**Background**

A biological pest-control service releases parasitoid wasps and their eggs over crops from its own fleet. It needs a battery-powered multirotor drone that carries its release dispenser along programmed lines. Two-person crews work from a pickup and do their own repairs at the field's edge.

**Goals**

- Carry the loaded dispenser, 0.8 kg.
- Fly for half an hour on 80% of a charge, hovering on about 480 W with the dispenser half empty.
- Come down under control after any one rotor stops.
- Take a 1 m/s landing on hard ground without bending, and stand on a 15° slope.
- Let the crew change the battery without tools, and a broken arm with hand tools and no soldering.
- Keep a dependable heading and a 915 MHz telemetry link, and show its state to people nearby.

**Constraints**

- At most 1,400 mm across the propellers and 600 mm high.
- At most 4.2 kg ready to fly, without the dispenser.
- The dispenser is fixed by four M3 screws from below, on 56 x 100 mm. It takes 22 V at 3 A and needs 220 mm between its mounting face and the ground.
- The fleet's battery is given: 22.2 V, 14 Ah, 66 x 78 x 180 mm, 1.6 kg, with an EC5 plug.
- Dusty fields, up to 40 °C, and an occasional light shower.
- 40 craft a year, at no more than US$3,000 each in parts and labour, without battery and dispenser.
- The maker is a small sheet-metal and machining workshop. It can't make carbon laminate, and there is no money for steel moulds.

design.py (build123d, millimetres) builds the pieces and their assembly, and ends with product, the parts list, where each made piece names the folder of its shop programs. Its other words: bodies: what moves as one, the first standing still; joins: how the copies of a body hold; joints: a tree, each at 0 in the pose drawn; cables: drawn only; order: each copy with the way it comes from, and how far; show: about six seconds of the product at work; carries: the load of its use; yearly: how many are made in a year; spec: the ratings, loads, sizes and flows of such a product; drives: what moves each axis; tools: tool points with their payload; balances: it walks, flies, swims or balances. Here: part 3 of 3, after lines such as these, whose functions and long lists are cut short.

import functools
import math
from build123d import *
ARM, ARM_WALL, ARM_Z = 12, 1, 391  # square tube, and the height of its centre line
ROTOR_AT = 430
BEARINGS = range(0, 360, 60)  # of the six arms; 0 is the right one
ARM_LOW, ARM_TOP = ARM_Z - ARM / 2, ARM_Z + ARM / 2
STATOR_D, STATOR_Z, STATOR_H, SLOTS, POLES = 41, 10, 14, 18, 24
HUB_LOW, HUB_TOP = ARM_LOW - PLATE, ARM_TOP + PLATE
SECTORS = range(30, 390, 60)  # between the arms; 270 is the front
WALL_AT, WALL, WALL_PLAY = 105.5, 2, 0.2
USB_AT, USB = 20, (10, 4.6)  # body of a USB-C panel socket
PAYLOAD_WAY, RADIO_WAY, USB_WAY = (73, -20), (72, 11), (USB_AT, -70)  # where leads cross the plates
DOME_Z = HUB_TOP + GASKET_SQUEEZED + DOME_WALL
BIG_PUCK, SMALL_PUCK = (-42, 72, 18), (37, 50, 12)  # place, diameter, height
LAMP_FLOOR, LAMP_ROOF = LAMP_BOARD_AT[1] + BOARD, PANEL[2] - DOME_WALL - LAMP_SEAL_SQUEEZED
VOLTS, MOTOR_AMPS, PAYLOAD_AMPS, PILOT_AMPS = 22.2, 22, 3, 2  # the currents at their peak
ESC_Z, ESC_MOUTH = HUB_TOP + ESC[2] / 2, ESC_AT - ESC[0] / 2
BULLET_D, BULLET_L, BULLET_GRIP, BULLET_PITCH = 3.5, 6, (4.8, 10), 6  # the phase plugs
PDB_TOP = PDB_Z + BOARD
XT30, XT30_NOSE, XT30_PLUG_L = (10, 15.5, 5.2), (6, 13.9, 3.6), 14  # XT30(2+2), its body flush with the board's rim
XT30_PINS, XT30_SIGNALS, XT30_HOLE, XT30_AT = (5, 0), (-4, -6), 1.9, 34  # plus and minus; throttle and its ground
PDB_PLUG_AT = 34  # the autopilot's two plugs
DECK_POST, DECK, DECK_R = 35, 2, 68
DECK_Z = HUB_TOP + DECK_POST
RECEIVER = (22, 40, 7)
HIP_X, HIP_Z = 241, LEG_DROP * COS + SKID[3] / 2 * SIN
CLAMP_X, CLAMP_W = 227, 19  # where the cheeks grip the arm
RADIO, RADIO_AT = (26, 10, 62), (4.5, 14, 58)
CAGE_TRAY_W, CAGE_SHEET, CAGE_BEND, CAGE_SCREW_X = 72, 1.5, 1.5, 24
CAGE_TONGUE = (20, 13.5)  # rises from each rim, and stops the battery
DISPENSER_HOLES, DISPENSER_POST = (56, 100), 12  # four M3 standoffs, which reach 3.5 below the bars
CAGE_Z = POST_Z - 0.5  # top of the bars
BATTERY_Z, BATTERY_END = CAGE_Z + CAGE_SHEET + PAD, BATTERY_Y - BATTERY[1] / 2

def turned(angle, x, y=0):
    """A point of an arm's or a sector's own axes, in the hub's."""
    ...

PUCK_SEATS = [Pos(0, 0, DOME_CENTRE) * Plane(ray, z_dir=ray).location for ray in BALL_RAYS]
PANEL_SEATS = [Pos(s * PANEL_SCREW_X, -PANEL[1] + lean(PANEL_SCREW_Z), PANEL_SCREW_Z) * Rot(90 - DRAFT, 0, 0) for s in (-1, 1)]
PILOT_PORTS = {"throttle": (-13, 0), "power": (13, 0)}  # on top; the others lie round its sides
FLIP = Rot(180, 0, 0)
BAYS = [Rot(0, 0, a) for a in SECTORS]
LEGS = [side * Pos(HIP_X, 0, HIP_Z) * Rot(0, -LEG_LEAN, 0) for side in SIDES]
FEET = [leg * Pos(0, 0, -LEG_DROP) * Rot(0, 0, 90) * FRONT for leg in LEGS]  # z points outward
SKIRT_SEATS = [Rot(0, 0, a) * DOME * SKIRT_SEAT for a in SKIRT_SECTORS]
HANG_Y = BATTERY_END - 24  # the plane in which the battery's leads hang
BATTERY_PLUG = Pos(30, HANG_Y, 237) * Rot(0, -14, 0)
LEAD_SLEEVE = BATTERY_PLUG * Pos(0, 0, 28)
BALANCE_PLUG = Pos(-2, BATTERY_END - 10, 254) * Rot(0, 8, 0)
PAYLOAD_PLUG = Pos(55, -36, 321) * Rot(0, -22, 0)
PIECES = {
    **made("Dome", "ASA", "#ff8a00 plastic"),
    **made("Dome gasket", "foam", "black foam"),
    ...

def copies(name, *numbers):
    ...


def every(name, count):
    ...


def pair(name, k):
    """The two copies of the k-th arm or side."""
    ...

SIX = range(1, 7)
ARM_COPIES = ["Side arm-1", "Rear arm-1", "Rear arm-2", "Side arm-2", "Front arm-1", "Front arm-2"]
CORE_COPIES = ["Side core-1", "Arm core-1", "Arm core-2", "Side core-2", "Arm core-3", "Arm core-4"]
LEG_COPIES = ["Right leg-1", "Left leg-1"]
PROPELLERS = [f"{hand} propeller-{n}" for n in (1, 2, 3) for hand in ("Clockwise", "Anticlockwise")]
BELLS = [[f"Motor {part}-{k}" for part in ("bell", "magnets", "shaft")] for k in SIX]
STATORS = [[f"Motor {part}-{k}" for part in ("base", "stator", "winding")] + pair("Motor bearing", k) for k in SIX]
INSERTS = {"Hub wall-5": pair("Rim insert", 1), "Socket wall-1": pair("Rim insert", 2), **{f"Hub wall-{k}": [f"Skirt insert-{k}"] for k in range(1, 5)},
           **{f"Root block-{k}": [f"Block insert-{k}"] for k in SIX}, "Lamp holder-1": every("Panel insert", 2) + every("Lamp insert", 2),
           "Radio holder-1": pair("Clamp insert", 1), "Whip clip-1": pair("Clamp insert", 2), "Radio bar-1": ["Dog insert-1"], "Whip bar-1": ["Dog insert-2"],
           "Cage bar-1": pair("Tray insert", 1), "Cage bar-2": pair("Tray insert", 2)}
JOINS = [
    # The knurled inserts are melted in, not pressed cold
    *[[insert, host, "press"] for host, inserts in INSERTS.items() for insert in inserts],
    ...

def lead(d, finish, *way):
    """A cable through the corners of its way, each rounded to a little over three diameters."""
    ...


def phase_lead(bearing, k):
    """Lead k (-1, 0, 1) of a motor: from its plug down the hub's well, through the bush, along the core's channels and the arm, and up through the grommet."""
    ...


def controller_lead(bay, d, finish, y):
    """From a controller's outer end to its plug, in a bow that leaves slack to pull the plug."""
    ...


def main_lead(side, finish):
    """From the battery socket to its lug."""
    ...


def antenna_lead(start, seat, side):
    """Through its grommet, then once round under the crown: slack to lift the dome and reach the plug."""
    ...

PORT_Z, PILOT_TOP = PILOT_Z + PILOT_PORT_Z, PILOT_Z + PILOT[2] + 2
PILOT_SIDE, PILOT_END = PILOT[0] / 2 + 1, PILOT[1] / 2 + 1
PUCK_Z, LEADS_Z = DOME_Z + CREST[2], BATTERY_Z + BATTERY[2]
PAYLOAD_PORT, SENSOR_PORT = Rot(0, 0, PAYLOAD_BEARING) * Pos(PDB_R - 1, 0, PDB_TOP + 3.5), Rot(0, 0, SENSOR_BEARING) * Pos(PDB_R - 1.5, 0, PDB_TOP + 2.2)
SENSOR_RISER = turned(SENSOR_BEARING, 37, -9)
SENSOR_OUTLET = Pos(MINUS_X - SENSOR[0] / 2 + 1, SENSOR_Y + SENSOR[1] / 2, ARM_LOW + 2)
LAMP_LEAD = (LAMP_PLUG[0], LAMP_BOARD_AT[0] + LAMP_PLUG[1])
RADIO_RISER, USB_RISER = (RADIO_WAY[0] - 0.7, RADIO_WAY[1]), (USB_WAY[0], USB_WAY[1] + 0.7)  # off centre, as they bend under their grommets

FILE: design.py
# Supply rails
#   22.2 V (25.2 V full), 22 A in hover, 136 A for up to ten seconds with every load at its peak: battery (210 A), its 10 AWG leads in the open air, EC5 plug and
#     socket (150 A), 8 AWG leads, ring lugs, terminal pillars, power board. Such a burst warms the battery's leads by 35 K and the hub's by 13 K.
#     No fuse lies in this line, where it would stop all six rotors; each branch has its own on the board, and the craft lands on five.
#   22.2 V, 4 A each in hover, 22 A for seconds: 30 A fuse, XT30(2+2) socket and plug, two 16 AWG leads, speed controller (40 A), three bullet plugs,
#     the motor's own leads (its winding's ends, sleeved), motor; six times.
#   22.2 V, 3 A: 4 A fuse, XH socket, payload lead with the trigger line, the dispenser's plug.
#   5 V, 2 A: 2 A fuse, the power board's converter (set to 5.2 V), power lead, autopilot; from there both antennas, receiver, radio and lamp board.
# Signals
#   Throttles: autopilot, eight-way lead, power board, the XT30's signal pins, one lead to each controller. No brakes or encoders: the controllers read back-EMF.
#   Battery current: Hall sensor on the minus lead, sensor lead, GH socket, power board, power lead; battery voltage by the board's divider, likewise.
#   Position and heading: one lead from each antenna. Control: receiver lead. Telemetry: radio lead. Service: USB lead.
#   Each lead of the autopilot has several cores, with its own ground. The whip needs none: it screws onto the radio's SMA socket.
#   The leads of antennas, radio, service socket and dispenser are threaded through their grommets before their contacts are clicked into their plug housings.
#   Stop: the safety button on the large antenna and the transmitter's motor cut each block all six throttles; pulling the plug cuts the supply.
CABLES = [
    lead(5.5, "black rubber", (12, BATTERY_END - 2, LEADS_Z), (11, HANG_Y - 2, LEADS_Z), (14, HANG_Y - 4, 316), LEAD_SLEEVE * Pos(3, 0, 24), BATTERY_PLUG * Pos(3, 0, 26)),
    lead(5.5, "red rubber", (23, BATTERY_END - 2, LEADS_Z), (23, HANG_Y + 2, LEADS_Z), (13, HANG_Y + 5.5, 312), LEAD_SLEEVE * Pos(-3, 0, 24), BATTERY_PLUG * Pos(-3, 0, 26)),
    lead(2.5, "red rubber", (-10, BATTERY_END - 2, LEADS_Z), (-10, BATTERY_END - 11, LEADS_Z), (14, BATTERY_END - 10, LEADS_Z - 6), (12, BATTERY_END - 10, 280), BALANCE_PLUG * Pos(0, 0, 6), BALANCE_PLUG),
    main_lead(1, "red rubber"), main_lead(-1, "black rubber"),
    *[controller_lead(bay, 3, finish, y) for bay in BAYS for y, finish in zip(XT30_PINS, ("red rubber", "black rubber"))],
    *[controller_lead(bay, 1.6, "white rubber", sum(XT30_SIGNALS) / 2) for bay in BAYS],
    *[phase_lead(bearing, k) for bearing in BEARINGS for k in (-1, 0, 1)],
    lead(1.6, "white rubber", SENSOR_OUTLET, SENSOR_OUTLET * Pos(0, 4, 0), (*SENSOR_RISER, ARM_LOW + 2), (*SENSOR_RISER, ESC_Z - 1), SENSOR_PORT * Pos(9, -3, -11), SENSOR_PORT * Pos(9, 0, 0),
         SENSOR_PORT),
    *[lead(2.5, "black rubber", (s * PDB_PLUG_AT, 0, PDB_TOP), (s * PDB_PLUG_AT, 0, PILOT_TOP + 9), (*PILOT_PORTS[port], PILOT_TOP + 9), (*PILOT_PORTS[port], PILOT_TOP))
      for s, port in ((-1, "throttle"), (1, "power"))],
    lead(4, "black rubber", PAYLOAD_PORT, PAYLOAD_PORT * Pos(10, 0, 0), (48, -42, DECK_Z - 7), (*PAYLOAD_WAY, DECK_Z - 7), (*PAYLOAD_WAY, HUB_LOW - 8), PAYLOAD_PLUG * Pos(0, 0, 9), PAYLOAD_PLUG),
    lead(2, "black rubber", (0, RECEIVER[1] / 2, DECK_Z + DECK + 3.5), (0, 36, DECK_Z + DECK + 3.5), (6, PILOT_END + 9, DECK_Z + DECK + 3.5), (11, PILOT_END + 9, PORT_Z), (11, PILOT_END, PORT_Z)),
    lead(3, "black rubber", (USB_AT, 12 - WALL_AT, ARM_Z), (*USB_RISER, ARM_Z), (*USB_RISER, PORT_Z), (11, -PILOT_END - 8, PORT_Z), (11, -PILOT_END, PORT_Z)),
    lead(3, "black rubber", (*LAMP_LEAD, DOME_Z + LAMP_FLOOR), (*LAMP_LEAD, DOME_Z + 57), (0, -50, DOME_Z + 76), (-9, 60, DOME_Z + 76), (-11, 60, PORT_Z), (-11, PILOT_END, PORT_Z)),
    antenna_lead((BIG_PUCK[0], -33, PUCK_Z + 5), PUCK_SEATS[0], -1),
    antenna_lead((SMALL_PUCK[0], -SMALL_PUCK[1] / 2, PUCK_Z + 6), PUCK_SEATS[1], 1),
    lead(3, "black rubber", (PILOT_SIDE, 12, PORT_Z), (PILOT_SIDE + 15, 12, PORT_Z), (*RADIO_RISER, PORT_Z), (*RADIO_RISER, ARM_Z), (85, ARM / 2 + 2, ARM_Z), (CLAMP_X - 35, ARM / 2 + 2, ARM_Z),
         (CLAMP_X - 15, 17, ARM_Z), (HIP_X, 17, ARM_Z), LEGS[0] * Pos(RADIO_AT[0] + 4, 17, -12), LEGS[0] * Pos(RADIO_AT[0] + 4, RADIO_AT[1] + 1, RADIO[2] / 2 - RADIO_AT[2])),
]


def put(names, way=None, travel=30):
    """A step of the order; way may be a place, whose z is then the way."""
    names = [names] if isinstance(names, str) else list(names)
    if way is None:
        return {"put": names}
    way = Plane(way).z_dir if isinstance(way, Location) else Vector(way)
    return {"put": names, "from": [round(c, 5) for c in way], "travel": travel}


def group(name, *steps):
    return {"group": name, "steps": list(steps)}


ABOVE, BELOW, AHEAD, BEHIND = (0, 0, 1), (0, 0, -1), (0, -1, 0), (0, 1, 0)


def with_inserts(host, way):
    return group(host.lower(), put(host), put(INSERTS[host], way, 10))


def arm_steps(k):
    """An arm is built aside, slid in between the plates until its block stops it, and bolted before it is let go."""
    outward, inward = (turned(BEARINGS[k - 1], s) + (0,) for s in (1, -1))
    return [with_inserts(f"Root block-{k}", BELOW),
            group(f"arm {k}", put(ARM_COPIES[k - 1]), put(f"Arm plug-{k}", outward, 15), put(f"Lead grommet-{k}", ABOVE, 8),
                  put(STATORS[k - 1] + BELLS[k - 1], ABOVE, 20), put(pair("Motor screw", k), BELOW, 25), put(CORE_COPIES[k - 1], inward, 220), put(f"Arm bush-{k}", inward, 10),
                  put(f"@root block-{k}", ABOVE), put(f"Block bolt-{k}", BELOW)),
            put(f"@arm {k}", outward, 80), put(f"Root bolt-{k}", BELOW), put(f"Deck standoff-{k}", ABOVE), put(f"Inner bolt-{k}", BELOW)]


def plug_steps(k):
    """Each bullet comes down beside the board and moves across to its socket, the middle one first; then the controller is plugged into the board."""
    move = lambda u, v: [round(c, 3) for c in (*turned(SECTORS[k - 1], u, v), 0)]
    return [*[{"put": [f"Phase plug-{3 * k - 1 + n}"], "path": [move(-BULLET_L - 0.5, 0), move(0, (n or 1) * 21 - n * BULLET_PITCH), [0, 0, 40]]} for n in (0, -1, 1)],
            {"put": [f"Controller plug-{k}"], "path": [move(XT30_NOSE[0] + 1, 0), [0, 0, 30]]}]


def leg_steps(k):
    down, outward, inward = LEGS[k - 1] * FLIP, FEET[k - 1], FEET[k - 1] * FLIP
    front, back = pair("Leg cheek", k)[::1 if k == 1 else -1]
    hip, foot = range(6 * k - 4, 6 * k + 1), range(4 * k - 3, 4 * k + 1)
    return [group(f"leg {k}", put(f"Leg core-{k}"), put(LEG_COPIES[k - 1], down, 40), put(front, AHEAD, 10), put(back, BEHIND, 10),
                  put(copies("Hip bolt", *hip), AHEAD), put(copies("Hip nut", *hip), BEHIND, 12),
                  put(f"Foot half-{2 * k}", inward, 15), put(f"Skid-{k}", down, 30), put(f"Foot half-{2 * k - 1}", outward, 15),
                  put(copies("Foot bolt", *foot) + [f"Ankle bolt-{k}"], outward), put(copies("Foot nut", *foot) + [f"Ankle nut-{k}"], inward, 12)),
            put(f"@leg {k}", BELOW, 30), put(pair("Hip screw", k), ABOVE), put(f"Leg saddle-{k}", ABOVE, 15), put(f"Hip bolt-{6 * k - 5}", AHEAD), put(f"Hip nut-{6 * k - 5}", BEHIND, 12)]


ORDER = [
    put("Bottom plate-1"), put(every("Board standoff", 4), ABOVE), put(every("Standoff screw", 4), BELOW),
    put("Lower grommet-1", BELOW, 10),
    *[with_inserts(f"Hub wall-{k}", seat) for k, seat in enumerate(SKIRT_SEATS, 1)], with_inserts("Hub wall-5", ABOVE),
    *[put(f"@hub wall-{k}", ABOVE, 20) for k in range(1, 6)],
    group("socket wall", put("Socket wall-1"), put(INSERTS["Socket wall-1"], ABOVE, 10), put("Service socket-1", AHEAD, 25)), put("@socket wall", ABOVE, 20),
    # One harness: the sensor is threaded onto the minus lead before its lug is crimped, and is stuck down where it lands
    put(["Battery socket-1", "Current sensor-1", *every("Ring lug", 2)], ABOVE, 20),
    group("top plate", put("Top plate-1"), put(every("Root nut", 6) + every("Upper grommet", 3), ABOVE, 10)), put("@top plate", ABOVE),
    *[step for k in SIX for step in arm_steps(k)],
    *leg_steps(1), *leg_steps(2),
    with_inserts("Whip clip-1", AHEAD),
    group("radio", put("Radio holder-1"), put(INSERTS["Radio holder-1"], AHEAD, 10), put("Telemetry radio-1", BEHIND, 15), put("Whip-1", LEGS[0] * FLIP, 20),
          put("@whip clip-1", LEGS[0] * FLIP, 100)), put("@radio", BEHIND),
    with_inserts("Radio bar-1", AHEAD), put("@radio bar-1", AHEAD, 20), with_inserts("Whip bar-1", AHEAD), put("@whip bar-1", AHEAD, 20),
    put(every("Clamp screw", 4) + every("Dog screw", 2), AHEAD, 20),
    group("board", put("Power board-1"), put(every("Controller socket", 6), ABOVE, 10), put(every("Terminal pillar", 2), BELOW, 10)),
    put("@board", ABOVE, 40), put(every("Board screw", 4), ABOVE), put(every("Terminal screw", 2), BELOW), put("Terminal cover-1", BELOW, 10),
    # The cage is built first, so that its posts can't turn when their screws are tightened through the top plate
    with_inserts("Cage bar-1", ABOVE), with_inserts("Cage bar-2", ABOVE),
    group("cage", put("Battery tray-1"), put(every("Dispenser standoff", 4), ABOVE, 15), put("@cage bar-1", BELOW, 25), put("@cage bar-2", BELOW, 25), put(every("Tray screw", 4), ABOVE, 15),
          put(["Battery pad-1", *every("Stop pad", 2)], ABOVE, 20), put(every("Cage post", 4), ABOVE, 20), put(pair("Bar screw", 1), AHEAD, 15), put(pair("Bar screw", 2), BEHIND, 15)),
    put("@cage", BELOW), put(every("Post screw", 4), ABOVE, 50),
    put(every("Speed controller", 6), ABOVE, 50), {"put": every("Controller tie", 6), "in_place": "tied"},
    *[step for k in SIX for step in plug_steps(k)],
    group("deck", put("Deck-1"), put("Receiver-1", ABOVE), put(every("Damper", 4), ABOVE, 10), put("Autopilot tray-1", ABOVE, 10), put("Autopilot-1", ABOVE)),
    put("@deck", ABOVE), put(every("Deck screw", 6), ABOVE, 40), put("Dome gasket-1", ABOVE, 80), put(every("Rim spacer", 4), ABOVE, 10),
    {"put": ["Cable tie-1"], "in_place": "tied"},
    group("lamp", put("Lamp holder-1"), put(every("Panel insert", 2), PANEL_SEATS[0], 10), put(every("Lamp insert", 2), BELOW, 10), put("Lamp board-1", BELOW, 15),
          put(every("Lamp screw", 2), BELOW, 15), put("Light guide-1", ABOVE, 25), put("Lamp seal-1", ABOVE, 12)),
    group("dome", put("Dome-1"), *[put(f"Dome grommet-{k}", seat, 8) for k, seat in enumerate(PUCK_SEATS, 1)],
          put(["Large antenna-1", "Small antenna-1"], ABOVE), put(every("Antenna screw", 4), BELOW, 130),
          put("@lamp", BELOW, 80), put(every("Panel screw", 2), PANEL_SEATS[0], 15)),
    put("@dome", ABOVE, 100), put(every("Rim screw", 4), ABOVE, 120), *[put(f"Skirt screw-{k}", seat, 15) for k, seat in enumerate(SKIRT_SEATS, 1)],
    {"put": ["Battery-1", "Battery guard-1"], "path": [[0, 0, CAGE_TONGUE[1]], [0, -200, 0]]}, {"put": ["Battery strap-1"], "in_place": "tied"},
    put("Lead sleeve-1", AHEAD), put(["Battery plug-1", "Plug boot-1"], BELOW), put(["Balance plug-1", "Payload plug-1"], BELOW),
    put(PROPELLERS, ABOVE, 20), put(every("Propeller cap", 6), ABOVE, 15), put(every("Propeller screw", 12), ABOVE, 20),
]


def spin(*turns):
    """Each rotor's angle after so many turns; rotors 1, 3 and 5 turn clockwise."""
    return {f"rotor {k}": 360 * n * (-1) ** k for k, n in zip(SIX, turns)}


PAYLOAD_KG, ROTOR_THRUST = 0.8, 29  # the loaded dispenser, which isn't fitted; newtons at full throttle, of which hover takes 9

product = {
    "name": "Field hexacopter",
    "yearly": 40,
    "pieces": PIECES,
    "bodies": {"frame": ["Bottom plate-1"], **{f"rotor {k}": [*BELLS[k - 1], PROPELLERS[k - 1], f"Propeller cap-{k}", *pair("Propeller screw", k)] for k in SIX}},
    "joins": JOINS,
    "joints": [{"name": f"rotor {k}", "type": "hinge", "on": "frame", "moves": f"rotor {k}", "at": [*turned(a, ROTOR_AT), ARM_TOP + STATOR_Z], "axis": [0, 0, 1]}
               for k, a in zip(SIX, BEARINGS)],
    # Direct drive: 400 rpm/V gives 0.024 N m an ampere, so 0.3 at 14 A and 0.5 at 22 A with its idle current; 6,500 rpm under load. Hover takes 0.15
    "drives": [{"joint": f"rotor {k}", "by": [f"Motor stator-{k}", f"Motor magnets-{k}"], "rated": 0.3, "peak": 0.5, "speed": 39000, "brake": False} for k in SIX],
    "tools": [{"on": "Battery tray-1", "at": [0, 0, CAGE_Z + CAGE_SHEET - DISPENSER_POST], "payload_kg": PAYLOAD_KG}],
    "balances": True,
    "cables": CABLES,
    "order": ORDER,
    "show": [{"move": spin(1, 1, 1, 1, 1, 1), "seconds": 1.5}, {"move": spin(5, 5, 5, 5, 5, 5), "seconds": 1.5, "steady": True},
             {"move": spin(10, 8, 10, 8, 10, 8), "seconds": 1.5, "steady": True}, {"move": spin(14, 13, 15, 12, 13, 11), "seconds": 1.5, "steady": True}],
    "carries": [{"on": every("Dispenser standoff", 4), "newtons": 10 * PAYLOAD_KG}],
    "spec": {"grams": 4200, "volts": VOLTS, "watts": 480, "run_hours": 0.5,
             "loads": [{"on": f"Motor base-{k}", "newtons": ROTOR_THRUST, "way": [0, 0, 1]} for k in (1, 5)]},
}
